Tank and pressure-vessel shops with a few welders lay long submerged arc seams by hand-guided tractor, and lose hours setting it up. They need a column and boom welding manipulator that carries the arc along a vessel, or holds it still over a vessel turning on rollers, and feeds and recovers the flux. It must serve work on any side of its base.

A young equipment firm will sell it to such shops, far from any service engineer. Users must be able to change wearing parts with hand tools and buy bearings, motors and switchgear locally. The air carries abrasive flux dust, and people work beneath the boom.

The maker is a steel fabricator. It will pay for no press dies or casting patterns, and two fitters with a 2 t crane assemble each machine.

| Target | Value |
|---|---|
| Volume | 60 a year |
| Load at boom tip, with head and 20 kg wire coil | 104 kg |
| Straight seam in one pass | at least 2.2 m |
| Torch reach from turning axis | at least 3.4 m |
| Torch height | 0.7 to 2.0 m |
| Lifting speed | 15 mm/s |
| Boom travel | up to 33 mm/s; welding at 5 to 17 mm/s |
| Fine setting at the head, sideways and in height | 80 mm each |
| Sag at full reach | 2 mm per metre at most |
| Drop if the suspension fails | 600 mm at most |
| Arc and wire | 630 A; 4 mm wire at 2.5 m/min; EN ISO 544 coil, 300 mm bore |
| Flux stock | one 25 kg bag |
| Height | 4.8 m at most |
| Mass | 2 t at most |
| Supply | 400 V three-phase; 3 kW besides the arc |
| Floor | eight M20 anchors on a 560 mm circle, in pairs 20° apart, round a cable duct |

# The design

**What the long boom does to everything else**

The worst case is full reach. With the boom estimated at 230 kg and a loaded flux unit at 200 kg on its rear end, the moment at the column is (104 × 3.83 + 230 × 1.5 − 200 × 0.07) × 9.81 ≈ 7.2 kN m. Fully retracted, the flux unit behind gives about 6 kN m the other way.

The whole machine weighs 17.7 kN. On a flange reaching 260 mm from the axis it resists only 4.6 kN m, so it must be anchored. In normal work the worst anchor pulls 4 × 7,200/(8 × 0.56) − 17,700/8 ≈ 4 kN.

Everything that rides up the column comes to about 680 kg, or 6.7 kN.

**Choosing how it climbs and runs**

| Choice | Options | Decision |
|---|---|---|
| Lift | One screw: compact, but one nut holds 6.7 kN over people, in abrasive dust. Two chains: two load paths | Two 12A duplex chains; each breaks at 62 kN, nine times the load |
| Balance | None: 550 N m steady at the sprockets. Full: 290 kg more, so 2.1 t | 390 kg counterweight inside the column: 233 N m |
| Guides | Profiled rails need machined seats nearly 4 m long. Flat rails need rollers on three faces at each corner, 24 in all. V-grooved rollers hold two directions each | Eight V rollers on bevelled, welded rails |
| Turning | Motor, or by hand between jobs | By hand on a four-point ball ring, held by two lock screws |

**Rails and rollers**

The boom's rollers stand 707 mm apart. The lower front one carries 7.2/0.707 + 5.2/2 ≈ 12.8 kN, or 9 kN on each 45° flank. The flux unit hangs outboard and adds a sideways pull, so I allow 12 kN on one flank: 0.418 × √(12,000 × 210,000/(11.3 × 54)) ≈ 850 MPa. Unhardened C45 bar dents only at about 1,400 MPa, and it can be welded warm and then ground true; its wear under rolling is to be tested. The rollers are hardened, because each point of a groove meets the rail about four times per metre. Eccentric pins set them against the rails.

**Column and boom stiffness**

The column is a welded box of 340 × 230 mm, the boom one of 200 × 113 mm. At full reach the tip load bends the boom 1.4 mm and its own weight 0.8 mm. Bending between the rollers adds 0.6 mm and the column 1.3 mm. That is about 4 mm, or 1.1 mm per metre, before play in the ring and joints.

**Drives**

| Axis | Needs | Has |
|---|---|---|
| Lift | 290 kg out of balance, 2.8 kN | 820 N m on an 82 mm pitch radius, 10 kN; 1400/800 rpm × 514 mm = 15 mm/s |
| Boom | rolling drag, taken as 1 kN | 120 N m on a 30 mm radius, 4 kN; up to 33 mm/s by inverter |
| Wire | straightening and coil drag | 25 N m on a 25 mm radius, 1 kN; 20 rpm × 157 mm = 3.1 m/min |

The lift's worm locks itself, its motor has a brake, and a clutch slips at 1,150 N m. Each 38 mm shaft end carries 5.3 kN at 38 mm from its shoulder, about 37 MPa in bending. The rack is 2,601 mm long, which leaves about 50 mm beyond the pinion at each end of travel.

**Catching a falling boom**

The chains pull on a rocker 18 mm in front of its pins: 6.7 kN × 18 mm = 121 N m. A spring pulls the other way with 180 N × 52 mm = 9 N m. When both chains go slack, the spring throws a hook into the column's holes, at 420 mm pitch.

Two tubes then fold at 40 kN together. In 84 mm they absorb 3.4 kJ, against 680 × 9.81 × 0.504 = 3.4 kJ. Each 16 mm rocker pin takes 20 kN, 99 MPa in shear.

But 40 kN is six times the falling weight. At full reach it puts 12.8 × 40/6.7 ≈ 76 kN on the lower front roller, whose bearing is rated at 70 kN static, and about 32 kN on the worst anchor. These tubes and the saddle's stop tubes must fold more softly over a longer stroke. The 600 mm limit leaves 180 mm for the hook's tubes, which then need 22 kN.

In the lowest 126 mm of travel no hole is left for the hook. A solid stop would meet 680 × 9.81 × 0.126 = 840 J there and could bend the strikers, which are sized for 14 kN. So the saddle's lower edge lands on two stop tubes, which stand on blocks welded to the column's front. They fold at 40 kN together and end the fall in 840/(40,000 − 6,700) = 25 mm. The solid stop lies 50 mm lower.

If both chains part, the counterweight drops up to 1.72 m inside the column and would land on the cables at its foot. A 25.4 mm floor above them is welded to the column's back and sides before the front closes it. Twelve stop tubes under the counterweight fold at 240 kN. They take its 390 × 9.81 × 1.72 = 6.6 kJ in 28 mm, and have 48 mm before the tie rods touch. The floor, bending between the column's sides, reaches 175 MPa.

**Keeping 630 A off the steelwork**

The feed plate, wire and coil are live. Phenolic laminate separates the head from the boom, and the motor, flux nozzles and hopper from the feed plate. An acetal hub insulates the reel. The head turns a quarter turn in its laminate clamp, for seams along or across the boom.

**Materials and processes at 60 a year**

With no dies or patterns, shapes come from flat plate, stock bar and tube.

| Pieces | Material | Process and what it asks |
|---|---|---|
| Column, boom and saddle plates | S235 | cut from plate, welded; ledges for fillets |
| Strikers, rocker beam, hook | S355 | cut, sawn or milled |
| Rails | C45 | sawn, welded warm, ground in pairs |
| Rollers, pinion | C45 | turned (pinion also hobbed), hardened; rollers ground |
| Roller and rocker pins | 42CrMo4 | turned from tempered bar |
| Crush and stop tubes | S235 | sawn from annealed tube |
| Tank shells; lids, cone, hopper | DC01 | rolled and welded; spun from round blanks |
| Boxes and doors | DC01 | laser-cut and folded |
| Slide carriages | cast iron | milled from bar; each is its own lead nut |
| Insulators | phenolic laminate | sawn, milled, turned |

Bought parts include the ring, chains, bearings, geared motors, power source, blower, valves and switchgear.

**Cables and hoses through three movements**

Services rise on the slew axis, where the upright length twists through half a turn each way; a stop dog ends the slew there. Two drag chains follow lift and boom. The upright one bends at 190 mm radius, 7.6 diameters of the welding cable; the boom's bends at 153 mm, 6.1 diameters. The head's cables run inside the boom. Two steel pipes along it carry flux out and back.

**Assembly and service**

Flange, ring and platform go down first, then the column. The counterweight is lowered in and the saddle over the rails, both hanging on the crane until the chains are linked. The boom runs into its rollers, and its drive follows on a dowelled plate. Flux unit, boxes, power source, head and reel come last. The feed roll, contact tip and crush tubes unscrew. The guide rollers hook round their rails, so a worn one comes out only when the boom or saddle has been run off its rails with a crane. Each roller pin must sit in a bolted block that slides back by more than the groove's depth, past striker stays set farther out, so that one roller at a time comes out by spanner with boom and saddle propped; the block's stiffness is to be worked out.

**Check against the brief**

| Target | Verdict |
|---|---|
| 60 a year | not shown: no dies or patterns, and the whole machine is within the 2 t crane's load, but the two fitters' hours are to be worked out |
| 104 kg at tip | to be tested, with the ring's moment rating to confirm; boom, rails and chains carry it by the loads above |
| Seam 2.2 m | met, about 2.45 m between limit switches |
| Reach 3.4 m | met, 3.8 m |
| Torch height 0.7 to 2.0 m | met, 0.6 to 2.25 m between limit switches, with the slide centred |
| Lift 15 mm/s | met, 15 mm/s |
| Boom 33 mm/s | met; steadiness at 5 mm/s to be tested |
| Fine setting 80 mm | met, 100 mm of travel on each slide |
| Sag 2 mm/m | to be tested; 1.1 mm/m before play |
| Drop 600 mm | missed if the lift's gearing or shaft fails, because the hook stays out; if both chains fail, 420 + 84 = 504 mm by geometry, but that catch overloads a roller bearing at full reach; to be tested with softer tubes |
| 630 A, 4 mm wire, 2.5 m/min | wire speed met, 3.1 m/min; coil fits with 4 mm of play; cable heating at 3.4 A/mm² to be tested |
| 25 kg flux | met above 0.93 kg/L; about 27 L lie below the slag screen; feed and recovery rates to be tested |
| Height 4.8 m | met, 4.26 m |
| Mass 2 t | 1.8 t by estimate, without the safety gear and roller blocks; to be worked out with them |
| 400 V, 3 kW | to be tested; the motors' 2.8 kW is shaft power, so all at full load would draw over 3 kW, but lift and boom need under 0.1 kW at the rails |
| Floor anchors and duct | met: eight 24 mm holes on a 560 mm circle, in pairs 20° apart, round a 120 mm cable way |
| Hand-tool service | met for feed roll, contact tip and crush tubes; missed for the guide rollers, which need a crane, and for the rails, which are welded on |
| Local spares | met for the lift and boom motors (IEC frame 80) and switchgear; local supply of the wire feed motor, the blower and the sealed 25 × 52 × 37 mm roller bearings to be confirmed |
| Work on any side | met, half a turn each way |

Weak spots, all still open:

- After a 420 mm fall the hook passes a hole at 2.9 m/s, so the catch needs drop tests.
- The hook acts only when both chains go slack. If the lift's gearing or shaft fails, the counterweight keeps them taut and the boom runs down to its stop. The saddle needs a safety gear that grips the column when a governor senses overspeed, chains taut or not; its grip is to be worked out and a stop within 600 mm tested.
- The stop tubes under the saddle and the counterweight are sized by sums alone and need drop tests too. Once folded, they must be ground off and new ones welded on, with the counterweight lifted out for its own.
- The bare rails will wear in flux dust and need grease, which holds grit. They must get wipers at the rollers and a bolted fixing.
- A jammed wire at 45 N m could bruise the keyway in the laminate feed hub. The motor's current limit must come down to a torque the keyway bears, still to be worked out.

The model that follows still lacks the safety gear, the softer tubes, the sliding roller blocks and the bolted, wiped rails. All hold up its release: the gear and tubes guard people, and the blocks and rails give the hand-tool service the brief asks for.

design.py (build123d, millimetres) builds the pieces and their assembly, and ends with product, the parts list, where each made piece names the folder of its shop programs. Its other words: bodies: what moves as one, the first standing still; joins: how the copies of a body hold; joints: a tree, each at 0 in the pose drawn; stops: copies that meet at the end of a range; couples: gears, screws, belts and cables; followers: pushed along until they touch; springs: their two ends; cables: drawn only; order: each copy with the way it comes from, and how far; show: about six seconds of the product at work; stands: false if it is held, hung or bolted down; mounted: what a wall, door or bench holds; pushed: stays until it is moved on; carries: the load of its use; yearly: how many are made in a year; spec: the ratings, loads, sizes and flows of such a product; drives: what moves each axis; tools: tool points with their payload. Part 1 of 7:

FILE: design.py
"""Column and boom welding manipulator with a submerged arc head and a flux recovery unit.

The origin lies on the slew axis at the floor. The boom runs along x, on the column's -y side.
"""
import math
from functools import cache
from itertools import accumulate

from build123d import *


PX, NX, PY, NY, PZ, NZ = (1, 0, 0), (-1, 0, 0), (0, 1, 0), (0, -1, 0), (0, 0, 1), (0, 0, -1)
SIDES = (-1, 1)
UP = (Align.CENTER, Align.CENTER, Align.MIN)
CUT = Mode.SUBTRACT


def polar(radius, angle):
    return radius * math.cos(math.radians(angle)), radius * math.sin(math.radians(angle))


def circle_of(diameter, count, start=0):
    return [polar(diameter / 2, start + 360 * k / count) for k in range(count)]


def corners(x, y):
    return [(i * x, j * y) for i in SIDES for j in SIDES]


# ---------------------------------------------------------------- standards
PITCH = {3: 0.5, 4: 0.7, 5: 0.8, 6: 1, 8: 1.25, 10: 1.5, 12: 1.75, 16: 2, 20: 2.5, 24: 3}  # ISO 261
CLEAR = {3: 3.4, 4: 4.5, 5: 5.5, 6: 6.6, 8: 9, 10: 11, 12: 13.5, 16: 17.5, 20: 24}  # ISO 273
FLATS = {3: 5.5, 4: 7, 6: 10, 8: 13, 10: 16, 12: 18, 16: 24, 22: 27, 24: 36, 25: 30}
BOLT_HEAD = {8: 5.3, 10: 6.4, 12: 7.5, 16: 10}
NUT_H = {3: 2.4, 4: 3.2, 6: 5.2, 8: 6.8, 12: 10.8, 16: 14.8, 22: 5, 24: 21.5, 25: 5}  # 22 and 25 are panel nuts
CAP_HEAD = {4: 7, 5: 8.5, 6: 10, 8: 13}
PAN_HEAD = {3: (5.6, 2.4), 4: (8, 3.1), 6: (12, 4.6)}
WASHER = {6: (6.4, 12, 1.6), 8: (8.4, 16, 1.6), 12: (13, 24, 2.5), 16: (17, 30, 3)}
WIDE_WASHER = {5: (5.3, 15, 1.2), 8: (8.4, 24, 2)}  # ISO 7093
STAR_WASHER = {4: (4.3, 8, 0.5), 6: (6.4, 11, 0.7), 10: (10.5, 18, 0.9), 12: (13, 20.5, 1)}  # DIN 6798
SHOULDER = {10: (8, 12, 16, 7), 16: (12, 18, 24, 11)}  # ISO 7379: thread, its length, head, its height
RIVET_NUT_D, RIVET_NUT_L, CLINCH_D, RIVET_D = 9, 14, 8.7, 4
KNOB_D, KNOB_L, CLIP_BAND, STUD_FLANGE_T = 32, 25, (12, 0.8), 0.8  # DIN 6336 star knob, DIN 3017 worm clip, ISO 13918 weld stud
GROMMET_LIP, GROMMET_WALL = 3, 2
HOSE_D, AIR_HOSE_D, CUFF_L = 32, 56, 24  # the flux hoses, the suction air hoses, and the soft cuffs at their ends
E_CLIP_GROOVE_D, E_CLIP_GROOVE_W, E_CLIP_D, E_CLIP_T, E_CLIP_GAP = 12, 1.35, 23, 1.3, 10.2  # DIN 6799
INSERT_D, INSERT_PITCH, INSERT_L, INSERT_FLANGE = 9, 1, 10, (12, 1)  # screw-in brass insert for M6
SINK = 2.24  # ISO 10642 head diameter over thread size
LEAD_IN = 0.5

# ---------------------------------------------------------------- base and slew
ANCHOR_W, ANCHOR_CORNER, ANCHOR_T, ANCHOR_PCD = 520, 70, 18.6, 560
ANCHOR_HOLES = [*circle_of(ANCHOR_PCD, 4, 35), *circle_of(ANCHOR_PCD, 4, 55)]  # for M20 floor anchors, outside the ring
RING_OD, RING_ID, RING_RACE, RING_H, RING_PART_H = 486, 342, 414, 56, 44.5  # slewing ring
RING_OUTER_BOLTS, RING_INNER_BOLTS = circle_of(460, 12), circle_of(368, 12, 15)
CABLE_WAY_D, DECK_WAY_D, SOCKET_WAY_D, ANCHOR_WAY_D, ANCHOR_WAY = 120, 100, 32, 50, polar(ANCHOR_PCD / 2, 105)
DOG_WAY, DOG_R, DOG_L, DOG_W, DOG_T, DOG_HUB_D, DOG_PIN_D, DOG_PIN_L, DOG_PIN_ARM = 225, 300, 92, 24, 19.05, 36, 16, 35, 24  # slew stop
DOG_PIVOT_L = 20  # the shoulder leaves the dog free on the thickest plate as rolled
PEG_R, PEG_D, PEG_L = 385, 31.75, 52
DOG_PLAY = 0.1  # left between peg and dog at half a turn
DOG_SWING = math.degrees(math.asin(((PEG_D + DOG_W) / 2 + DOG_PLAY) / (PEG_R - DOG_R)))
DOG_AT, DOG_PIN_SIDE = polar(DOG_R, DOG_WAY), (DOG_W + DOG_PIN_D) / 2
DOG_PINS = [tuple(Vector(DOG_AT) + Vector(DOG_PIN_ARM, j * DOG_PIN_SIDE).rotate(Axis.Z, DOG_WAY + j * DOG_SWING))[:2] for j in SIDES]
DECK_W, DECK_FRONT, DECK_BACK, DECK_T = 660, -340, 740, 22
DECK = ANCHOR_T + RING_H + DECK_T
LOCK_X, LOCK_Y, LOCK_D, LOCK_L, LOCK_THREAD = 285, -293, 20, 186, (8, 135)
LOCK_SPIGOT_D, LOCK_BAR_D, LOCK_BAR_L = 12, 22.225, 150
KERB, KERB_T, KERB_FRONT, KERB_STUB = 25.4, 3, 260, 55
SIDE_KERB_L, REAR_KERB_L = DECK_BACK - KERB_FRONT, DECK_W - 2 * KERB
SOURCE_L, SOURCE_W, SOURCE_Y, SOURCE_CLEAR = 636, 282, 550, 38
SOURCE_H = 560
SOURCE_FEET = corners(250, SOURCE_W / 2 + 12)

# ---------------------------------------------------------------- column
FOOT_W, FOOT_D, FOOT_T = 590, 390, 19.05
FOOT_BOLTS = [*corners(272, 170), (-272, 0), (272, 0), (0, -170), (0, 170)]
COL_W, COL_D, COL_H, COL_FACE_W = 340, 230, 3810, 360
RAIL_PLATE_T, COL_WALL = 12.7, 9.53
COL_Z = DECK + FOOT_T
COL_TOP, COL_FRONT, COL_BACK = COL_Z + COL_H, -COL_D / 2, COL_D / 2
COL_SIDE_Y, COL_SIDE_W = COL_FRONT + RAIL_PLATE_T, COL_D - RAIL_PLATE_T - COL_WALL
COL_HOLE_D, COL_HOLE_PITCH, COL_HOLE_FIRST, COL_HOLES, COL_HOLE_LOW = 100, 420, 780, 7, 82
COL_SIDE_HOLE_Z, MAINS_HOLE_D, MAINS_HOLE_Z = 3180, 90, 640
GUSSET_W, GUSSET_H, GUSSET_KNEE, GUSSET_T, GUSSET_BACK_X = 75, 200, 90, 12.7, 100
EAR_W, EAR_FRONT, EAR_T = 70, -65, 15.88
EAR_BOLT_X, EAR_BOLT_Y = 212, (-40, 90)
RAIL_W, RAIL_T, RAIL_TIP = 25.4, 19.05, 3
RAIL_APEX = RAIL_W + RAIL_TIP / 2  # where the two 45 degree flanks would meet
COL_RAIL_Y = COL_FRONT + RAIL_PLATE_T / 2
LIFT_RANGE = (-360, 1340)
STOP_AF, STOP_L, STOP_Y = 31.75, 30, -43
SENSOR_W, SENSOR_L, SENSOR_HOLES, SENSOR_GAP = 30, 40, [(-9, 30), (9, 30)], 3

# ---------------------------------------------------------------- lift drive
CAP_W, CAP_T, CAP_FRONT, CAP_BACK = 490, 15.88, -100, 140
CAP_TONGUE, CAP_TAIL = (-90, 90, -210), (-175, 90, 245)
CAP_TOP = COL_TOP + CAP_T
CHAIN_PITCH, CHAIN_ROLLER, CHAIN_ROWS, CHAIN_PLATE, CHAIN_PIN = 19.05, 11.91, 22.78, 18, 5.94  # ISO 606 12A-2
CHAIN_X, CHAIN_Y, CHAIN_LINKS, CHAIN_INSIDE, CHAIN_SHEET = 135, -152, 44, 12.6, 2.4
SPROCKET_TEETH, SPROCKET_OD, SPROCKET_TOOTH_W, SPROCKET_SEAT_R = 27, 173.5, 11.7, 6.05
SPROCKET_R = CHAIN_PITCH / 2 / math.sin(math.pi / SPROCKET_TEETH)
SPROCKET_RIM_W, SPROCKET_GROOVE_D, SPROCKET_HUB_D, SPROCKET_L = CHAIN_ROWS + SPROCKET_TOOTH_W, 143, 70, 55
SPROCKET_X = CHAIN_X + SPROCKET_RIM_W / 2
LIFT_SHAFT_D, LIFT_KEY, LIFT_KEYWAY = 38, (10, 8, 45), (5, 3.3)  # DIN 6885 key, depths in shaft and hub
LIFT_AXIS_H, LIFT_WORM_H, LIFT_MOTOR_H, LIFT_MOTOR_Y, LIFT_MOTOR_X = 200, 100, 160, 190, -60
LIFT_AXIS_Y, LIFT_AXIS_Z = CHAIN_Y + SPROCKET_R, CAP_TOP + LIFT_AXIS_H
REDUCER_FOOT_T, REDUCER_BOLTS = 16, [(i * 73, y) for i in SIDES for y in (-100, 88)]
SHAFT_WASHER_D, SHAFT_WASHER_T = 55, 6.35
MOTOR_D, MOTOR_L, MOTOR_FLANGE_D = 158, 250, 160  # IEC frame 80, C160 flange
WEIGHT_BAR, WEIGHT_L, WEIGHT_BLOCKS, WEIGHT_TOP, WEIGHT_LINKS = 152.4, 306, 7, 3260, 18  # counterweight
WEIGHT_GUIDE_T, WEIGHT_PLAY, WEIGHT_ROD_L, WEIGHT_ROD_IN = 20, 1.5, 1160, 22
WEIGHT_Y = CHAIN_Y + 2 * SPROCKET_R
WEIGHT_BOTTOM = WEIGHT_TOP - WEIGHT_BLOCKS * WEIGHT_BAR - 2 * WEIGHT_GUIDE_T
WEIGHT_FLOOR_Z, WEIGHT_FLOOR_T = 692, 25.4  # just above the cables' way out of the column
WEIGHT_TUBES = [*corners(138, 62), *corners(138, 35), *corners(108, 50)]  # near the column's sides, clear of the tie nuts
CLEVIS_W, CLEVIS_T, CLEVIS_H, CLEVIS_PIN_Z, CLEVIS_SLOT, CLEVIS_SLOT_DEPTH = 38.1, 22.225, 62, 53, 5.5, 20
SPROCKET_BORE = LIFT_SHAFT_D + 0.02

# ---------------------------------------------------------------- saddle
SADDLE_Z, SADDLE_W, SADDLE_H, SADDLE_T, SADDLE_CORNER = 1264, 850, 764, 25.4, (85, 137)
SADDLE_BACK = -147
SADDLE_FRONT, SADDLE_TOP, SADDLE_BOTTOM = SADDLE_BACK - SADDLE_T, SADDLE_Z + SADDLE_H / 2, SADDLE_Z - SADDLE_H / 2
WINDOW_W, WINDOW_H, WINDOW_CORNER = 474, 464, 45
PAD_W, PAD_T = 76, 9.53
ROLLER_D, ROLLER_W, ROLLER_APEX_R, ROLLER_ROOT_W, ROLLER_PLAY = 86, 46, 33, 2, 0.05
BEARING_BORE, BEARING_OD, BEARING_W, BEARING_LIP_D = 25, 52, 37, 44  # double-row taper roller bearing, 70 kN static
CIRCLIP_GROOVE_D, CIRCLIP_GROOVE_W, CIRCLIP_T = 55, 2.15, 2  # DIN 472
ROLLER_STANDOFF = COL_RAIL_Y - SADDLE_BACK
PIN_SEAT_D, PIN_FLANGE_D, PIN_FLATS, PIN_COLLAR_D, PIN_THROW, PIN_L, PIN_THREAD_D = 25, 44, 36, 32, 1.5, 61, 24
PIN_SEAT_L, PIN_RELIEF_L, PIN_WASHER_T = 26, 6, 4.76
COL_ROLLER_X, COL_PIN_Z = COL_FACE_W / 2 + RAIL_APEX + ROLLER_APEX_R + ROLLER_PLAY, 335
STRIKER_T, STRIKER_BACK, STRIKER_BOLT_X = 19.05, -25, (215, 285)
STAY_X, STAY_H, STAY_T = 288, 125, 12.7
STOP_FOLD, STOP_TUBE_L, STOP_BLOCK, STOP_BLOCK_X = 50, 80, (31.75, 100, 63.5), 160  # the stop tubes fold before the solid lower stop is reached
STOP_Z = (SADDLE_BOTTOM - STRIKER_T + LIFT_RANGE[0] - STOP_FOLD - STOP_AF / 2, SADDLE_TOP + STRIKER_T + LIFT_RANGE[1] + STOP_AF / 2)
STOP_TUBE_Z = SADDLE_BOTTOM + LIFT_RANGE[0] - STOP_TUBE_L
LIFT_SENSOR_Z = (STOP_Z[0] + STOP_FOLD + STOP_AF, STOP_Z[1] - STOP_AF)
ROCKER_L, ROCKER_W, ROCKER_T, ROCKER_FRONT, ROCKER_Z = 320, 50.8, 31.75, -170, SADDLE_TOP + 16
ROCKER_PIN_D, ROCKER_PIN_L, ROCKER_PIN_IN, ROCKER_PIN_Y = 16, 45, 28, -134
ROCKER_PIN_Z, ROCKER_TOP, ROCKER_SWING = ROCKER_Z + ROCKER_T / 2, ROCKER_Z + ROCKER_T, 7.5
ROCKER_BORE, ROCKER_PIN_R, ROCKER_SET_X = ROCKER_PIN_D + 0.03, ROCKER_PIN_D / 2 - 0.01, 146
ROCKER_GROOVE_D, ROCKER_GROOVE_W, ROCKER_GROOVE_Z = 14, 7, ROCKER_SET_X - ROCKER_L / 2 + ROCKER_PIN_IN
LUG_T, LUG_PLAY, TOE_T, TOE_X, TOE_DROP = 15.88, 1, 19.05, 105, 70
HOOK_W, HOOK_H, HOOK_Y, HOOK_SEAT_R = 56, 34, (-146.5, -118), COL_HOLE_D / 2 - 1
HOOK_SCREW_D, HOOK_SCREW_L, HOOK_SCREWS, CRUSH_D, CRUSH_WALL = 16, 160, [(i * 16, -136.5) for i in SIDES], 19.05, 1.4
HOOK_Z = ROCKER_TOP - HOOK_SCREW_L
WEB_W, WEB_H, WEB_T = 220, 52, 9.53
CATCH_SPRING_TOP, CATCH_SPRING_FOOT = (30, ROCKER_TOP + 36), (-25, SADDLE_Z + 276)
CATCH_SPRING_Y, CATCH_SPRING_OD, CATCH_SPRING_WIRE, CATCH_SPRING_COILS, CATCH_SPRING_FREE = -186, 16, 2.5, 50, 152
CATCH_SPRING_EYE = 5.05  # from the spring's end to the screw in its eye
CATCH_SPRING_L = math.dist(CATCH_SPRING_TOP, CATCH_SPRING_FOOT) + 2 * CATCH_SPRING_EYE
DRAG_W, DRAG_T, DRAG_X, DRAG_BRACKET_T, DRAG_LOOP_Z, DRAG_LOOP_X = 60, 44, -336, 6.35, 1820, -1036  # drag chains
DRAG_BLOCK, DRAG_SADDLE_Z, DRAG_COLUMN_Z, DRAG_HOLE, DRAG_R = (63.5, 36, 50.8), 1040, 1300, 18, 190  # 7.6 diameters of the welding cable
DRAG_SADDLE_Y = SADDLE_BACK + DRAG_BLOCK[2]
DRAG_COLUMN_Y = DRAG_SADDLE_Y + DRAG_T + 4 + 2 * DRAG_R
PIN_FLANGE_TOP = ROLLER_STANDOFF - ROLLER_W / 2 - 1
PIN_TOP = ROLLER_STANDOFF + BEARING_W / 2 - 0.5
ROLLER_BORE = BEARING_OD - 0.02

# ---------------------------------------------------------------- boom
BOOM_REAR, BOOM_RAIL_END, BOOM_TIP, BOOM_RANGE = -1700, 1690, 2130, (-1200, 1300)
BOOM_H, BOOM_PLATE_H, BOOM_DEPTH = 200, 220, 100
BOOM_WALL, DIAPHRAGM_X, DIAPHRAGM_HOLE_D = 6.35, (BOOM_REAR + 8, -1114, -300, 500, 1300), 51.2
CONDUIT_D, CONDUIT_WALL, CONDUIT_X, CONDUIT_Z = 50.8, 2, (-120, 1880), 45
BOOM_RAIL_Y = SADDLE_FRONT - PAD_T - ROLLER_STANDOFF
BOOM_BACK = BOOM_RAIL_Y + RAIL_PLATE_T / 2
BOOM_BOX_Y = BOOM_BACK - RAIL_PLATE_T
BOOM_FRONT, BOOM_TOP = BOOM_BOX_Y - BOOM_DEPTH, SADDLE_Z + BOOM_H / 2
BOOM_PIN_X, BOOM_ROLLER_Z = 355, BOOM_PLATE_H / 2 + RAIL_APEX + ROLLER_APEX_R + ROLLER_PLAY
MODULE, PINION_TEETH, PINION_W, PINION_HUB_D, PINION_HUB_L, BACKLASH = 3, 20, 28, 45, 20, 0.2
PINION_X, PINION_Y, PINION_R = 325, BOOM_BACK + 2, MODULE * PINION_TEETH / 2
BOOM_SHAFT_D, BOOM_KEY, BOOM_KEYWAY = 25, (8, 7, 36), (4, 3.3)  # DIN 6885
RACK_BAR, RACK_TEETH, RACK_PITCH, RACK_SCREW_DROP = 28.575, 276, math.pi * MODULE, 14.7
RACK_L, RACK_X = RACK_TEETH * RACK_PITCH, PINION_X - 143.5 * RACK_PITCH
RACK_SCREW_X = [90 + 220 * k for k in range(12)]
GEARBOX_HOLE_D, GEARBOX_SPIGOT_D, GEARBOX_SCREWS, GEARBOX_FLANGE_T = 82, 80, circle_of(150, 4, 45), 12
GEARBOX_PLATE, GEARBOX_BOLTS, GEARBOX_DOWELS, DOWEL_D = (152, 250, 12.7), [(-60, -106), (-60, 106), (60, -106)], [(0, -106), (60, 106)], 10
GEARBOX_MID, GEARBOX_WORM, GEARBOX_TOP = 111, 63, 95
BUFFER_L, BUFFER_H, BUFFER_T, BUFFER_HOLES, BUFFER_Z, BUFFER_X = 60, 31.75, 25.4, (-15, 15), 65, -300
BOOM_BUFFER_X = (BUFFER_X - BUFFER_L - BOOM_RANGE[1], BUFFER_X + BUFFER_L - BOOM_RANGE[0])
BOOM_SENSOR_X, BOOM_SENSOR_Z = (BUFFER_X - 42, BUFFER_X + 42), BUFFER_Z + BUFFER_H / 2 + SENSOR_GAP
TRAY_END, TRAY_W, TRAY_H, TRAY_T, TRAY_SCREW_X = -107, 72, 50, 1.9, (-1650, -900, -125)
CABLE_IN_X, CABLE_OUT_X, CABLE_SLOT = -215, 2035, (140, 44)  # the head's cables run inside the boom
TRAY_Y, TRAY_ANCHOR_X, CABLE_SLOT_Y = BOOM_FRONT + TRAY_W / 2, -386, 4
SHELF_X, SHELF_L, SHELF_H, SHELF_DEPTH, SHELF_T, SHELF_Z = 90, 370, 130, 205, 3.04, SADDLE_Z + 4
SHELF_BEND, SHELF_SCREWS = 5, [(-135, 38), (0, 82), (135, 38)]
PIPE_D, PIPE_WALL, PIPE_X, PIPE_Z, PIPE_GAP = 25.4, 2, (-385, 1650), SADDLE_Z - 50, 60
CLAMP_X, CLAMP_T, CLAMP_HALF, CLAMP_SPLIT, CLAMP_SPAN, CLAMP_BOLT_Z = (-340, 1590), 19.05, 22, 0.5, (-60, 60), (-51, 0, 51)
PIPE_Y = BOOM_FRONT - CLAMP_HALF
PINION_FACE = SADDLE_BACK + GEARBOX_PLATE[2] - PINION_Y
PINION_L = PINION_W + PINION_HUB_L
PINION_BORE = BOOM_SHAFT_D + 0.02
PIN_HOLES = [*corners(COL_ROLLER_X, COL_PIN_Z), *corners(BOOM_PIN_X, BOOM_ROLLER_Z)]

# ---------------------------------------------------------------- flux unit
CAB_X, CAB_Y, CAB_L, CAB_W, CAB_BOTTOM, CAB_TOP, CAB_LEG = -1374, -586, 838, 434, 883, 1609, 48
PANEL_T, SHEET_T, FLOOR_T, TUBE, TUBE_WALL = 1.52, 3.04, 6.35, 44.45, 3
FRAME_L, FRAME_W, FRAME_TOP = CAB_L - 2 * PANEL_T, CAB_W - 2 * PANEL_T, CAB_TOP - SHEET_T
POST_X, POST_Y, FLOOR_Z = (FRAME_L - TUBE) / 2, (FRAME_W - TUBE) / 2, CAB_BOTTOM + TUBE + FLOOR_T
PANEL_EDGE, PANEL_SCREW_X = 14, 135
PANEL_SCREW_Z = (CAB_BOTTOM + PANEL_EDGE, FRAME_TOP - PANEL_EDGE)
HANGER_W, HANGER_T, HANGER_X, HANGER_Z, BOSS_D = 76.2, 12.7, 260, 65, 38.1
BOSS_L = BOOM_FRONT - CAB_Y - FRAME_W / 2
TANK_D, TANK_H, TANK_T, TANK_OFFSET, TANK_SEAM = 336, 380, 1.9, 212, 115
DUST_X, FLUX_X, TANK_RIM = CAB_X - TANK_OFFSET, CAB_X + TANK_OFFSET, CAB_TOP + TANK_H
SEAL_LIP, SEAL_SQUEEZE, SEAL_PINCH, SPUN_T, LID_H = 4, 1, 0.5, 1.21, 80
LID_LINE = [(0, 0, 0), (45, 0, 200), (142, 18, 48), (158, LID_H, 4), (172, LID_H, 2.5), (172, LID_H + 9, 0)]  # radius, depth, bend
CONE_H, CONE_MOUTH_D = 160, 300
CONE_LINE = [(0, 0, 0), (40, 0, 6), (152, 135, 20), (152, CONE_H, 0)]
DUST_LATCHES, FLUX_LATCHES, LATCH_RIVETS = (-161, -41, 79), (-148, -28, 92), (-80, -66)
SIGHT_Z, SIGHT_W, SIGHT_H, SIGHT_SCREW = 210, 22, 105, 63
SPOUT_D, SPOUT_WALL, SPOUT_L, ELBOW_WAY = 50.8, 2, 50, 150
NIPPLE_L, INLET_Z, DUST_INLET, PULSE_WAY, PULSE_Z = 60, 320, (75, 220), 135, 335
PULSE_D, PULSE_WALL, PULSE_BEND, PULSE_REACH, PULSE_DROP = 19.05, 1.5, 40, 208, 420
LEVEL_AT, LEVEL_D, LEVEL_LEAD_R, LEVEL_LEAD_HOLE_D = (-148, 38), 12, 210, 12.5
FILTER_D, FILTER_H, FILTER_FLANGE_D, FILTER_SCREWS, DRAIN_R = 180, 280, 226, circle_of(206, 3, 30), 140
SCREEN_D, SCREEN_Z, SCREEN_RIM_H, SCREEN_SLOT, SCREEN_PITCH = 316, 250, 50, (14, 2.5), (20, 8)
LEDGE_BORE, BAIL_D, BAIL_H, BAIL_BEND = 300, 6.35, 115, 25
BAIL_R = (SCREEN_D - BAIL_D) / 2 - TANK_T
BEACON_AT = (CAB_X + 355, CAB_Y - 156)
POT_D, POT_WALL, POT_H, POT_PLATE_T, POT_BOLTS = 215.9, 6.35, 300, 12.7, corners(102, 102)  # pressure chamber
POT_LID_T, VALVE_SEAL, VALVE_GROOVE = 19.05, (54, 3), (4, 2.4)  # O-ring bore and cord; groove width and depth
POT_TOP, DIP_AT, DIP_L, POT_AIR_AT = FLOOR_Z + POT_PLATE_T + POT_H + POT_LID_T, (55, 55), 330, (-55, 55)
VALVE_H, VALVE_SCREWS = 110, [(-38, 0), (38, 0)]
BLOWER_FEET, AIR_SET_AT, AIR_SET_SCREWS = corners(95, 70), (CAB_X + 30, CAB_Y + 130), [(-45, 0), (45, 0)]
EXHAUST_AT, VENT_L, VENT_W, VENT_Z = (48, -55), 60, 8, 1510
SERVICE_Y, FEED_HOSE_Z, FEED_HOSE_HOLE_D, SERVICE_Z = CAB_Y + 135, 1130, 50, (1420, 1480)
ELBOW_RISE, ELBOW_REACH = 54, 85
PULSE_LEG = PULSE_REACH - TANK_D / 2 + 30
# Openings in the tank shells as (angle, height, diameter).
DUST_OPENINGS = [(*DUST_INLET, SPOUT_D + 0.4), (PULSE_WAY, PULSE_Z, PULSE_D + 0.4), *[(a, TANK_H + z, RIVET_D + 0.1) for a in DUST_LATCHES for z in LATCH_RIVETS]]
FLUX_OPENINGS = [(0, INLET_Z, PIPE_D + 0.4), (*LEVEL_AT, LEVEL_D + 0.5), *[(-90, SIGHT_Z + j * SIGHT_SCREW, CLEAR[4]) for j in SIDES],
                 *[(a, TANK_H + z, RIVET_D + 0.1) for a in FLUX_LATCHES for z in LATCH_RIVETS]]

# ---------------------------------------------------------------- control boxes
BOX_W, BOX_H, BOX_DEPTH, DOOR_GAP, DOOR_DEPTH = 280, 648, 163, 4, 28
FLUX_BOX_Y, FLUX_BOX_Z = -610, 1246
MAIN_BOX_Z = 1226
BOX_BOLTS, BOARD_PLATE, BOARD_PLATE_T, SPACER_D, SPACER_L = corners(95, 260), (220, 560), 4.76, 15.875, 11.1
PLATE_TOP = PANEL_T + SPACER_L + BOARD_PLATE_T
GAUGES, GAUGE_DEPTH, GAUGE_D, GAUGE_HOLE_D, GAUGE_SCREWS = (194, 57), 75, 78, 62, circle_of(70, 3, 90)
LAMP_Y, LAMP_DEPTHS, LAMP_HOLE_D, GLAND_HOLE_D = 292, (36, 74, 112), 22.5, 25.5  # IEC 60947-5-1 22 mm; M25 glands
MAIN_CONTROLS = (270, 200, 130)
MAIN_GLANDS = [(x, z) for z in (60, 110) for x in (-90, -30, 30, 90)]
BOX_WAY, BOX_WAY_D, EARTH_AT, LUG_RING_T = (0, -298), 34, (-66, -262), 1
BOX_EARTH_AT, DOOR_EARTH_AT = (66, -302), (-90, -250)
HINGE_X, HINGE_Z, HINGE_Y, LOCK_AT, KEEPER_Z = -BOX_W / 2 - DOOR_GAP - 6, 143, 220, (BOX_W / 2 - 36, 20), 151
GASKET_W, GASKET_T, GASKET_SQUEEZE, KEEPER_LEG, KEEPER_L, LOCK_SCREW_Y = 8, 8, 0.3, 16, 40, (-58, 20)
RIM_W, DOOR_FACE = 15, BOX_DEPTH + SHEET_T + GASKET_T * (1 - GASKET_SQUEEZE) + PANEL_T
DIN_RAILS, DIN_L, DIN_SCREW_X, DUCT_X = (205, 75, -215), 200, 92, 120  # EN 60715 top-hat rail, 35 x 7.5
LANES = (270, 140, 10, -160, -270)  # where the wires run across; the two upper rails share the one between them
INVERTER_AT, INVERTER_SCREWS = (62, -70), [(0, -66), (0, 66)]
MAGNET, MAGNET_AT = (40, 8), [(0, -70), (0, 70)]
PENDANT_W, PENDANT_H, PENDANT_T, PENDANT_HOOK_X, PENDANT_LIP = 70, 240, 52, 22, 15
PCB_AT, PCB_W, PCB_H, PCB_T, PCB_STANDOFF, PCB_HOLES = (-45, -70), 124, 76, 1.6, 10, corners(58, 34)
PCB_INLET_X, PCB_CHANNELS, PCB_HEADER_Y = -42, {"UP": -21, "DOWN": 0, "OUT": 21, "IN": 42}, 31
# Switchgear on the rails, as (rail, x) and (width, height, depth, poles)
BREAKERS, CONTACTORS, OVERLOADS, BLOWER_OVERLOADS = [(0, -59), (3, -59)], [(0, -8), (1, -60), (1, -12), (3, -8)], [(1, 36)], [(4, -62)]
SUPPLIES, RECTIFIERS, TIMERS, TERMINALS, CONTROL_TERMINALS = [(0, 36), (3, 36)], [(1, 73)], [(4, 10)], [(2, -33), (5, -33)], [(2, 53), (5, 53)]
BREAKER, CONTACTOR, OVERLOAD, SUPPLY, RECTIFIER = (54, 82, 72, 3), (45, 77, 86, 7), (45, 70, 76, 4), (40, 90, 100, 4), (22.5, 80, 90, 2)
TIMER, TERMINAL, CONTROL_TERMINAL = (90, 90, 58, 8), (104, 56, 46, 20), (62, 70, 62, 12)

# ---------------------------------------------------------------- head
TIP_PLATE_W, TIP_PLATE_T, HEAD_Y = 160, 15.88, -290
SLIDE_W, SLIDE_BASE_T, SLIDE_STROKE, SLIDE_AXIS_H, SLIDE_SHAFT_D, SLIDE_SHAFT_Y = 114.3, 12.7, 100, 39.7, 20, 38
SLIDE_SHAFT_SEAT_D = SLIDE_SHAFT_D - 0.03
CARRIAGE_T, END_BLOCK_T, END_BLOCK_H, END_BLOCK_SCREW_Y = 50.8, 19.05, 47.625, 19
JOURNAL_D, BUSH_D, BUSH_FLANGE, SLIDE_SCREW_D, CARRIAGE_THREAD = 12, 14, 2, 16, 32
SLIDE_L = SLIDE_W + SLIDE_STROKE + 2 * (BUSH_FLANGE + END_BLOCK_T)
SLIDE_H, SLIDE_BOLTS = SLIDE_AXIS_H + CARRIAGE_T / 2, (40, 18.5)
HANDWHEEL_D, HANDWHEEL_L, HANDWHEEL_HUB_D, HANDWHEEL_RIM, HANDWHEEL_PIN_Z, HANDLE_R = 140, 26, 28, 12, 7, 60
CROSS_X = BOOM_TIP + TIP_PLATE_T
ARM_X, ARM_T, ARM_Z, ARM_RIB, ARM_NOSE_W = CROSS_X + 2 * SLIDE_H, 12.7, SADDLE_Z + SLIDE_W / 2, (90, 70), 76
FEED_FRONT, FEED_T, FEED_X, FEED_Z = -305, 12.7, (2455, 2635), (1069, 1307)
PIVOT_BLOCK, PIVOT_BLOCK_H, PIVOT_D, PIVOT_SPIGOT_D = 50.8, 45, 25, 16
PIVOT_X, PIVOT_Y = 2555, FEED_FRONT + FEED_T + PIVOT_BLOCK / 2
PIVOT_SCREWS = [(PIVOT_X + i * 16, FEED_Z[1] - 22) for i in SIDES]
INSULATOR_X, INSULATOR_W, INSULATOR_T, INSULATOR_SLIT = (-55, 45), 86, 38, 2  # two diameters of laminate round each stop pin
INSULATOR_SCREWS, INSULATOR_CLAMP_X, INSULATOR_CHAMFER = [(-42, -24), (-42, 24)], 29, 14
BARREL_NUT_D, BARREL_NUT_L, BARREL_NUT_Y = 12, 20, -18
COLLAR_D, COLLAR_H, STOP_PIN_D, STOP_PIN_R = 44.45, 20, 8, 30
COLLAR_PIN_SEAT_D, COLLAR_PIN_WAY_D = STOP_PIN_D - 0.02, STOP_PIN_D + 0.03  # the cross pin is tight in the collar and slides through the spindle
COLLAR_Z = ARM_Z + ARM_T + INSULATOR_T
HOPPER_D, HOPPER_H, HOPPER_FLANGE_D, HOPPER_FLANGE_T, HOPPER_SCREWS = 130, 112, 166, 3.42, circle_of(150, 3, 90)
HOPPER_LINE = [(0, 0, 0), (20, 0, 4), (HOPPER_D / 2, 66, 12), (HOPPER_D / 2, HOPPER_H, 0)]
HOPPER_BORE, HOPPER_INLET_D, HOPPER_NECK_D, HOPPER_SPOUT_D, HOPPER_VENT, FELT_T, FELT_SQUEEZE = 16, 21.5, 28, 24, (10, 14), 3, 0.5
HOPPER_BAR_X, HOPPER_BAR_Z, SPOUT_Z, SPOUT_THREAD_L, VALVE_IN, VALVE_L = 2410, 1292, 1260, 21, 14, 64  # the valve is screwed home on the spout's end
HOPPER_Z, HOPPER_INLET, HOPPER_LEVEL = ARM_Z + ARM_T + 12, (215, 92), (270, 84)  # angle, height
WIRE_D, WIRE_X, IDLER_W, IDLER_D = 4, 2535, 14, 30
WIRE_Y = FEED_FRONT - SPACER_L - IDLER_W / 2
FEED_ROLL_D, FEED_ROLL_W, FEED_ROLL_BORE, FEED_ROLL_SCREWS, FEED_SHAFT_D, FEED_ROLL_Z = 50, 12, 30, circle_of(39, 3, 60), 16, 1175
FEED_HUB_D, FEED_HUB_GAP, FEED_HUB_T = 49, 1, SPACER_L
FEED_SHOULDER_D, FEED_CLIP_Z, FEED_SHAFT_END = 20, FEED_HUB_T + FEED_ROLL_W + 0.3, 28  # from the shaft's shoulder
FEED_ROLL_X, FEED_SCREWS = WIRE_X - (FEED_ROLL_D + WIRE_D) / 2, [(x, j * z) for x, z in ((-30, 28), (14, 32)) for j in SIDES]
FEED_CASE, FEED_CASE_AT, MOTOR_PAD, SLEEVE_D, SLEEVE_FLANGE = (112, 160), (-14, -40), (114.3, 164, 3.175), 9, (14, 2)
FEED_KEY, FEED_KEYWAY, FEED_KEY_Z = (5, 5, 18), (3, 2.3), 11  # DIN 6885
IDLERS, SET_ROLL = [(WIRE_X - IDLER_D / 2, z) for z in (1292, 1228)], (WIRE_X + IDLER_D / 2, 1260)
SET_SCREW_X, SET_SLOT_W, SET_TRAVEL, SET_SLIDE_X = (35, 60), 7, 3, (-12, 76)  # the straightener's middle roller is set in or out by this much
JACK_W, JACK_L, JACK_T, JACK_SCREW_Z = 25.4, 44, 9.525, 14
LEVER_T, LEVER_PIVOT, LEVER_ROLL, LEVER_TAIL = 9.53, (2572, 1218), (WIRE_X + IDLER_D / 2, FEED_ROLL_Z), (2590, 1078)
FEED_SPRING_OD, FEED_SPRING_WIRE, FEED_SPRING_COILS, FEED_SPRING_FREE, FEED_SPRING_L = 14, 2.5, 6, 33, 26
HOLDER_W, HOLDER_T, HOLDER_SCREWS, HOLDER_LUG = 63.5, 38.1, [(-22, 30), (22, 30)], (-22, 11)
WELD_CABLE_D, PALM_T, BARREL_D, BARREL_END, CLIP_X, CLIP_T = 25, 5, 30, 74, 2385, 1.5  # 185 mm2 for 630 A
TORCH_D, TORCH_L, TORCH_BORE, TIP_L, TIP_THREAD_L = 22.225, 146, 8, 26, 14
TORCH_MOUTH_D, TIP_MOUTH_D = 14, 8.6
TORCH_Z = FEED_Z[0] + HOLDER_T - TORCH_L
BAR_X, BAR_W, BAR_T, BAR_Z, BAR_SCREW_X, SUCTION_HOLE_D, DROP_HOLE_D = (2320, 2497), 44.45, 19.05, 1125, (2467, 2485), 22.5, 19.5
SUCTION_X, SUCTION_D, SUCTION_WALL, SUCTION_L, SUCTION_Z, MOUTH_D, MOUTH_H = 2348, 22.225, 1.5, 165, 1000, 62, 36
DROP_X, DROP_D, DROP_WALL, DROP_TOP, DROP_BEND, DROP_END = 2432, 19.05, 1.5, 1165, (40, 40), (WIRE_X - 22, 970)
FUNNEL_D, FUNNEL_WALL, FUNNEL_H, FUNNEL_NECK_D, FUNNEL_CONE, FUNNEL_Z = 63, 2, 64, 32, (4, 24), 938
DROP_SLANT = (DROP_END[0] - DROP_X) / math.sin(math.radians(DROP_BEND[0]))
DROP_KNEE = DROP_TOP - DROP_END[1] - DROP_SLANT * math.cos(math.radians(DROP_BEND[0]))
DROP_WAY = Vector(NZ).rotate(Axis.Y, -DROP_BEND[0])
FUNNEL_INLET = Vector(DROP_END[0] - WIRE_X, 0, DROP_END[1] - FUNNEL_Z)
HOPPER_AT, HOPPER_SPOUT_L, SPOUT_SHOULDER = (DROP_X, WIRE_Y), HOPPER_Z - SPUN_T - SPOUT_Z, HOPPER_BAR_Z + BAR_T / 2 - SPOUT_Z
REEL_X, REEL_Z, REEL_BACK, COIL_OD, COIL_ID, COIL_W = 2035, 1594, -234, 360, 300, 100  # the bore and width of an EN ISO 544 coil
COIL_PLAY, REEL_W, REEL_PIN_TAPER = 4, 105, (1.5, 12)
SPIDER_T, SPOKES, SPOKE_W, HOOP_R, HOOP_D, REEL_PIN_D = 3.04, 6, 20, 182, 7.938, 12.7
HUB_D, HUB_SPIGOT_D, HUB_SPIGOT_L, HUB_SCREWS, SPINDLE_D = 62, 32, 8, circle_of(48, 3), 20
REEL_POST_T, REEL_FOOT_X, REEL_FOOT_L, REEL_FOOT_T, REEL_FOOT_SCREWS = 12.7, 2085, 84, 9.53, corners(28, 30)
REEL_POST_Y, REEL_RIB = BOOM_BACK + 6, (100, 36)
REEL_FOOT_Y, REEL_PINS = BOOM_BOX_Y - BOOM_DEPTH / 2, circle_of(COIL_ID - COIL_PLAY - REEL_PIN_D, SPOKES, 30)
END_BLOCK_X = (SLIDE_L - END_BLOCK_T) / 2
SLIDE_INNER = SLIDE_L / 2 - END_BLOCK_T - BUSH_FLANGE
HANDWHEEL_Z = SLIDE_L / 2 + 1
STOP_PINS = [polar(STOP_PIN_R, a + j * math.degrees(math.asin(STOP_PIN_D / STOP_PIN_R))) for a, j in ((135, -1), (225, 1))]
CLAMP_LEVER_L = 70
SPINDLE_TOP = COLLAR_Z + COLLAR_H - FEED_Z[1]
REEL_FOOT_TOP = BOOM_TOP + REEL_FOOT_T
HUB_L = REEL_W + 2 * HUB_SPIGOT_L
HUB_START = REEL_POST_Y - REEL_POST_T - REEL_BACK - HUB_SPIGOT_L
HUB_END = HUB_START + HUB_L

# ---------------------------------------------------------------- turned profiles, as (radius, z)
LOCK_OUTLINE = [(7, 0), (8, 1), (8, LOCK_THREAD[0] - 2), (LOCK_D / 2, LOCK_THREAD[0]), (LOCK_D / 2, LOCK_L),
                (LOCK_SPIGOT_D / 2 - 0.1, LOCK_L), (LOCK_SPIGOT_D / 2 - 0.1, LOCK_L + 17), (LOCK_SPIGOT_D / 2 - 1.1, LOCK_L + 18)]
SPROCKET_OUTLINE = [(SPROCKET_OD / 2, 0), (SPROCKET_OD / 2, SPROCKET_RIM_W), (SPROCKET_HUB_D / 2, SPROCKET_RIM_W),
                    (SPROCKET_HUB_D / 2, SPROCKET_L - 1), (SPROCKET_HUB_D / 2 - 1, SPROCKET_L)]
PIN_SHANK = [(PIN_THREAD_D / 2 - 2, -PIN_L), (PIN_THREAD_D / 2, 2 - PIN_L), (PIN_THREAD_D / 2, -PIN_SEAT_L - PIN_RELIEF_L),
             (9.8, -PIN_SEAT_L - PIN_RELIEF_L), (9.8, -PIN_SEAT_L), (PIN_SEAT_D / 2 - 0.515, -PIN_SEAT_L), (PIN_SEAT_D / 2 - 0.015, LEAD_IN - PIN_SEAT_L),
             (PIN_SEAT_D / 2 - 0.015, 0), (PIN_FLANGE_D / 2, 0), (PIN_FLANGE_D / 2, PIN_FLANGE_TOP)]
PIN_JOURNAL = [(PIN_COLLAR_D / 2, PIN_FLANGE_TOP), (PIN_COLLAR_D / 2, ROLLER_STANDOFF - BEARING_W / 2), (BEARING_BORE / 2 + 0.005, ROLLER_STANDOFF - BEARING_W / 2),
               (BEARING_BORE / 2 + 0.005, PIN_TOP - 1), (BEARING_BORE / 2 - 0.995, PIN_TOP)]
ROCKER_PIN_OUTLINE = [(ROCKER_PIN_R - 1, 0), (ROCKER_PIN_R, 1), (ROCKER_PIN_R, ROCKER_PIN_L - 1), (ROCKER_PIN_R - 1, ROCKER_PIN_L)]
PINION_OUTLINE = [(PINION_R + MODULE, 0), (PINION_R + MODULE, PINION_W), (PINION_HUB_D / 2, PINION_W), (PINION_HUB_D / 2, PINION_L - 1), (PINION_HUB_D / 2 - 1, PINION_L)]
HANDWHEEL_OUTLINE = [(HANDWHEEL_HUB_D / 2 - 1, 0), (HANDWHEEL_HUB_D / 2, 1), (HANDWHEEL_HUB_D / 2, HANDWHEEL_L - HANDWHEEL_RIM), (HANDWHEEL_D / 2 - 2, HANDWHEEL_L - HANDWHEEL_RIM),
                     (HANDWHEEL_D / 2, HANDWHEEL_L - HANDWHEEL_RIM + 2), (HANDWHEEL_D / 2, HANDWHEEL_L - 2), (HANDWHEEL_D / 2 - 2, HANDWHEEL_L)]
PIVOT_OUTLINE = [(PIVOT_SPIGOT_D / 2 - 1.05, -20), (PIVOT_SPIGOT_D / 2 - 0.05, -19), (PIVOT_SPIGOT_D / 2 - 0.05, 0), (PIVOT_D / 2 - 0.02, 0),
                 (PIVOT_D / 2 - 0.02, SPINDLE_TOP - 1), (PIVOT_D / 2 - 1.02, SPINDLE_TOP)]
FEED_ROLL_OUTLINE = [(FEED_ROLL_D / 2 - 1, 0), (FEED_ROLL_D / 2, 1), (FEED_ROLL_D / 2, FEED_ROLL_W - 1), (FEED_ROLL_D / 2 - 1, FEED_ROLL_W)]
FEED_HUB_OUTLINE = [(FEED_HUB_D / 2, 0), (FEED_HUB_D / 2, FEED_HUB_T), (FEED_ROLL_BORE / 2 - 0.02, FEED_HUB_T), (FEED_ROLL_BORE / 2 - 0.02, FEED_HUB_T + FEED_ROLL_W - 1),
                    (FEED_ROLL_BORE / 2 - 1.02, FEED_HUB_T + FEED_ROLL_W)]
TIP_OUTLINE = [(4.5, -TIP_L), (9, -10), (9, 0), (4.7, 0), (4.7, 3), (6, 3), (6, TIP_THREAD_L - 1.2), (4.8, TIP_THREAD_L)]
MOUTH_OUTLINE = [(MOUTH_D / 2, 0), (MOUTH_D / 2, 5), (16, MOUTH_H - 8), (16, MOUTH_H)]
MOUTH_INSIDE = [(MOUTH_D / 2 - 3, 0), (MOUTH_D / 2 - 3, 3), (11.25, MOUTH_H - 8), (11.25, MOUTH_H)]
FUNNEL_INSIDE = [(FUNNEL_NECK_D / 2, 0), (FUNNEL_NECK_D / 2, FUNNEL_CONE[0]), (FUNNEL_D / 2 - FUNNEL_WALL, FUNNEL_CONE[1]), (FUNNEL_D / 2 - FUNNEL_WALL, FUNNEL_H)]
FUNNEL_OUTLINE = [(r + FUNNEL_WALL, z) for r, z in FUNNEL_INSIDE]
HOPPER_SPOUT_OUTLINE = [(HOPPER_SPOUT_D / 2 - 2, 0), (HOPPER_SPOUT_D / 2, 2), (HOPPER_SPOUT_D / 2, SPOUT_SHOULDER), (HOPPER_NECK_D / 2, SPOUT_SHOULDER), (HOPPER_NECK_D / 2, HOPPER_SPOUT_L)]
REEL_PIN_OUTLINE = [(REEL_PIN_D / 2, 0), (REEL_PIN_D / 2, REEL_W - REEL_PIN_TAPER[1]), (REEL_PIN_D / 2 - REEL_PIN_TAPER[0], REEL_W)]
SPINDLE_OUTLINE = [(7, -REEL_POST_T), (8, 1 - REEL_POST_T), (8, 0), (12.5, 0), (12.5, HUB_START), (SPINDLE_D / 2 - 0.05, HUB_START), (SPINDLE_D / 2 - 0.05, HUB_END - 3),
                   (8, HUB_END - 3), (8, HUB_END + 26), (6.5, HUB_END + 27.5)]
HUB_OUTLINE = [(HUB_SPIGOT_D / 2 - 0.1, 0), (HUB_SPIGOT_D / 2 - 0.1, HUB_SPIGOT_L), (HUB_D / 2, HUB_SPIGOT_L), (HUB_D / 2, HUB_L - HUB_SPIGOT_L),
               (HUB_SPIGOT_D / 2 - 0.1, HUB_L - HUB_SPIGOT_L), (HUB_SPIGOT_D / 2 - 0.1, HUB_L)]


# ================================================================ features
def at(x=0, y=0, z=0, up=PZ, along=None):
    """The place of a piece whose own z points `up` and whose own x points `along`."""
    return Location(Plane((x, y, z), x_dir=along or (PY if abs(up[0]) == 1 else PX), z_dir=up))


def on_tank(x, angle, z, out=0):
    """A place on a tank's wall, with z outward and y upward."""
    dx, dy = polar(TANK_D / 2 + out, angle)
    return at(x + dx, CAB_Y + dy, z, (*polar(1, angle), 0), (*polar(1, angle + 90), 0))


def on_hopper(angle, z):
    """A place on the hopper's wall, with z outward."""
    return at(*HOPPER_AT, HOPPER_Z + z) * Rot(Z=angle) * at(HOPPER_D / 2 + SPUN_T, up=PX)


def block(x0, x1, y0, y1, z0, z1, mode=Mode.ADD):
    with Locations(((x0 + x1) / 2, (y0 + y1) / 2, (z0 + z1) / 2)):
        Box(abs(x1 - x0), abs(y1 - y0), abs(z1 - z0), mode=mode)


def rod(d, length, *starts, way=PZ, mode=Mode.ADD):
    with Locations(*[Plane(start, z_dir=way) for start in starts or [(0, 0, 0)]]):
        Cylinder(d / 2, length, align=UP, mode=mode)


def bore(d, length, *starts, way=PZ):
    rod(d, length, *starts, way=way, mode=CUT)


def holes(d, *points):
    with Locations(*points or [(0, 0)]):
        Hole(d / 2)


def blind_thread(d, depth, *starts, way=PZ):
    bore(d, depth, *starts, way=way)
    bore(round(d - PITCH[d], 1), depth + 3 * PITCH[d], *starts, way=way)


def countersunk(d, *starts, way=PZ):
    """Through holes for ISO 10642 screws whose heads face `way`."""
    with Locations(*[Plane(start, z_dir=way) for start in starts]):
        CounterSinkHole(CLEAR[d] / 2, SINK * d / 2, counter_sink_angle=90)


def led_in(d, depth, *starts, way=PZ):
    """Bores with a chamfer at the mouth."""
    with Locations(*[Plane(start, z_dir=-Vector(way)) for start in starts]):
        CounterSinkHole(d / 2, d / 2 + LEAD_IN, depth, counter_sink_angle=90)


def turned(*profile, mode=Mode.ADD):
    """Revolves a closed profile of (radius, z) about z."""
    with BuildSketch(Plane.XZ) as half:
        Polygon(*profile, align=None)
    revolve(half.sketch, Axis.Z, mode=mode)


def shaft(outline):
    """Revolves an outline of (radius, z) that is solid to the axis."""
    turned((0, outline[0][1]), *outline, (0, outline[-1][1]))

def hexagon(flats, z, height):
    """A hexagon with the corners of both faces chamfered."""
    edge = flats * 0.062
    with BuildPart(mode=Mode.PRIVATE) as nut:
        with BuildSketch(Plane.XY.offset(z)):
            RegularPolygon(flats / 2, 6, major_radius=False)
        extrude(amount=height)
        turned((0, z), (flats / 2, z), (flats * 0.6, z + edge), (flats * 0.6, z + height - edge), (flats / 2, z + height), (0, z + height), mode=Mode.INTERSECT)
    add(nut.part)


def sheet(outline, thickness):
    with BuildSketch() as flat:
        Polygon(*outline, align=None)
    extrude(flat.sketch, amount=thickness)


def mirrored(half):
    """An outline from its +x half."""
    return [*half, *[(-x, y) for x, y in reversed(half)]]


def octagon(width, height, dx, dy):
    return mirrored([(width / 2 - dx, -height / 2), (width / 2, dy - height / 2), (width / 2, height / 2 - dy), (width / 2 - dx, height / 2)])


def bent_line(line):
    """The wire through rows of (x, y, bend radius)."""
    with BuildLine(mode=Mode.PRIVATE) as path:
        FilletPolyline(*[row[:2] for row in line], radius=[row[2] for row in line[1:-1]])
    return path.wire()


def wall(line, thickness, plane):
    """The section of a sheet that lies to the right of a bent line."""
    with BuildSketch(plane) as section:
        add(Face(bent_line(line).offset_2d(thickness, side=Side.RIGHT, closed=True)))
    return section.sketch


def tray(width, height, depth, t):
    """A sheet folded up on four sides with an inside radius of t; the long sides close the corners."""
    for plane, across, length in ((Plane.XZ, width, height), (Plane.YZ, height, width)):
        u = [(t - across / 2, depth, 0), (t - across / 2, t, t), (across / 2 - t, t, t), (across / 2 - t, depth, 0)]
        extrude(wall(u, t, plane), amount=length / 2 - 2 * t, both=True)
    for i, j in corners(1, 1):
        block(i * width / 2, i * (width / 2 - t), j * (height / 2 - 2 * t), j * height / 2, 3 * t, depth)


def square_tube(length):
    with BuildSketch() as section:
        RectangleRounded(TUBE, TUBE, 2 * TUBE_WALL)
        RectangleRounded(TUBE - 2 * TUBE_WALL, TUBE - 2 * TUBE_WALL, TUBE_WALL, mode=CUT)
    extrude(section.sketch, amount=length)


def keyslot(key, shaft_d, depth, z):
    """The seat of a round-ended key, on the +x side of a shaft along z."""
    with BuildSketch(Plane.YZ.offset(shaft_d / 2 - depth)) as seat:
        with Locations((0, z)):
            SlotOverall(key[2], key[0], rotation=90)
    extrude(seat.sketch, amount=key[1], mode=CUT)


# ================================================================ standard parts
@cache
def make_hex_bolt(d, length):
    with BuildPart() as p:
        hexagon(FLATS[d], 0, BOLT_HEAD[d])
        rod(d, length, way=NZ)
    return p.part


@cache
def make_cap_screw(d, length):
    with BuildPart() as p:
        rod(CAP_HEAD[d], d)
        rod(d, length, way=NZ)
        with BuildSketch(Plane.XY.offset(d)):
            RegularPolygon(0.4 * d, 6, major_radius=False)
        extrude(amount=-0.55 * d, mode=CUT)
    return p.part


@cache
def make_sunk_screw(d, length):
    with BuildPart() as p:
        shaft([(d / 2, -length), (d / 2, (1 - SINK) * d / 2), (SINK * d / 2, 0)])
        with BuildSketch():
            RegularPolygon(0.32 * d, 6, major_radius=False)
        extrude(amount=-0.4 * d, mode=CUT)
    return p.part


@cache
def make_pan_screw(d, length):
    head, high = PAN_HEAD[d]
    with BuildPart() as p:
        shaft([(d / 2, -length), (d / 2, 0), (head / 2, 0), (head / 2, 0.45 * high), (0.3 * head, high)])
        with Locations((0, 0, high), Location((0, 0, high), (0, 0, 90))):
            Box(d, 0.2 * d, high, mode=CUT)
    return p.part


@cache
def make_nut(d):
    with BuildPart() as p:
        hexagon(FLATS[d], 0, NUT_H[d])
        holes(d)
    return p.part


def make_thin_nut(d):
    with BuildPart() as p:
        hexagon(FLATS[d], 0, d / 2)
        holes(d)
    return p.part


def make_lock_nut(d):
    """With a nylon insert."""
    with BuildPart() as p:
        hexagon(FLATS[d], 0, NUT_H[d])
        shaft([(0.47 * FLATS[d], NUT_H[d]), (0.4 * FLATS[d], NUT_H[d] + 0.3 * d)])
        holes(d)
    return p.part


@cache
def make_ring(inside, outside, height):
    """A washer, sleeve, tube or spring envelope."""
    with BuildPart() as p:
        rod(outside, height)
        holes(inside)
    return p.part


@cache
def make_pin(d, length):
    with BuildPart() as p:
        rod(d, length)
        chamfer(p.edges().filter_by(GeomType.CIRCLE), min(d / 10, 1))
    return p.part


@cache
def make_stud(d, length):
    """A threaded rod or set screw."""
    with BuildPart() as p:
        rod(d, length, way=NZ)
    return p.part


@cache
def make_shoulder_screw(d, length):
    thread_d, thread_l, head, high = SHOULDER[d]
    with BuildPart() as p:
        shaft([(thread_d / 2, -thread_l), (thread_d / 2, 0), (d / 2, 0), (d / 2, length), (head / 2, length), (head / 2, length + high)])
        with BuildSketch(Plane.XY.offset(length + high)):
            RegularPolygon(d / 4, 6, major_radius=False)
        extrude(amount=-0.4 * d, mode=CUT)
    return p.part


@cache
def make_star_knob(d, length):
    with BuildPart() as p:
        rod(KNOB_D, 10, (0, 0, 10))
        bore(9, 10, *[(x, y, 10) for x, y in circle_of(KNOB_D + 3, 7)])
        rod(13, 10)
        rod(d, length, way=NZ)
    return p.part


def make_thumb_screw():
    with BuildPart() as p:
        shaft([(2.5, -10), (2.5, 0), (5, 0), (5, 7.5), (10, 7.5), (10, 11.5)])
    return p.part
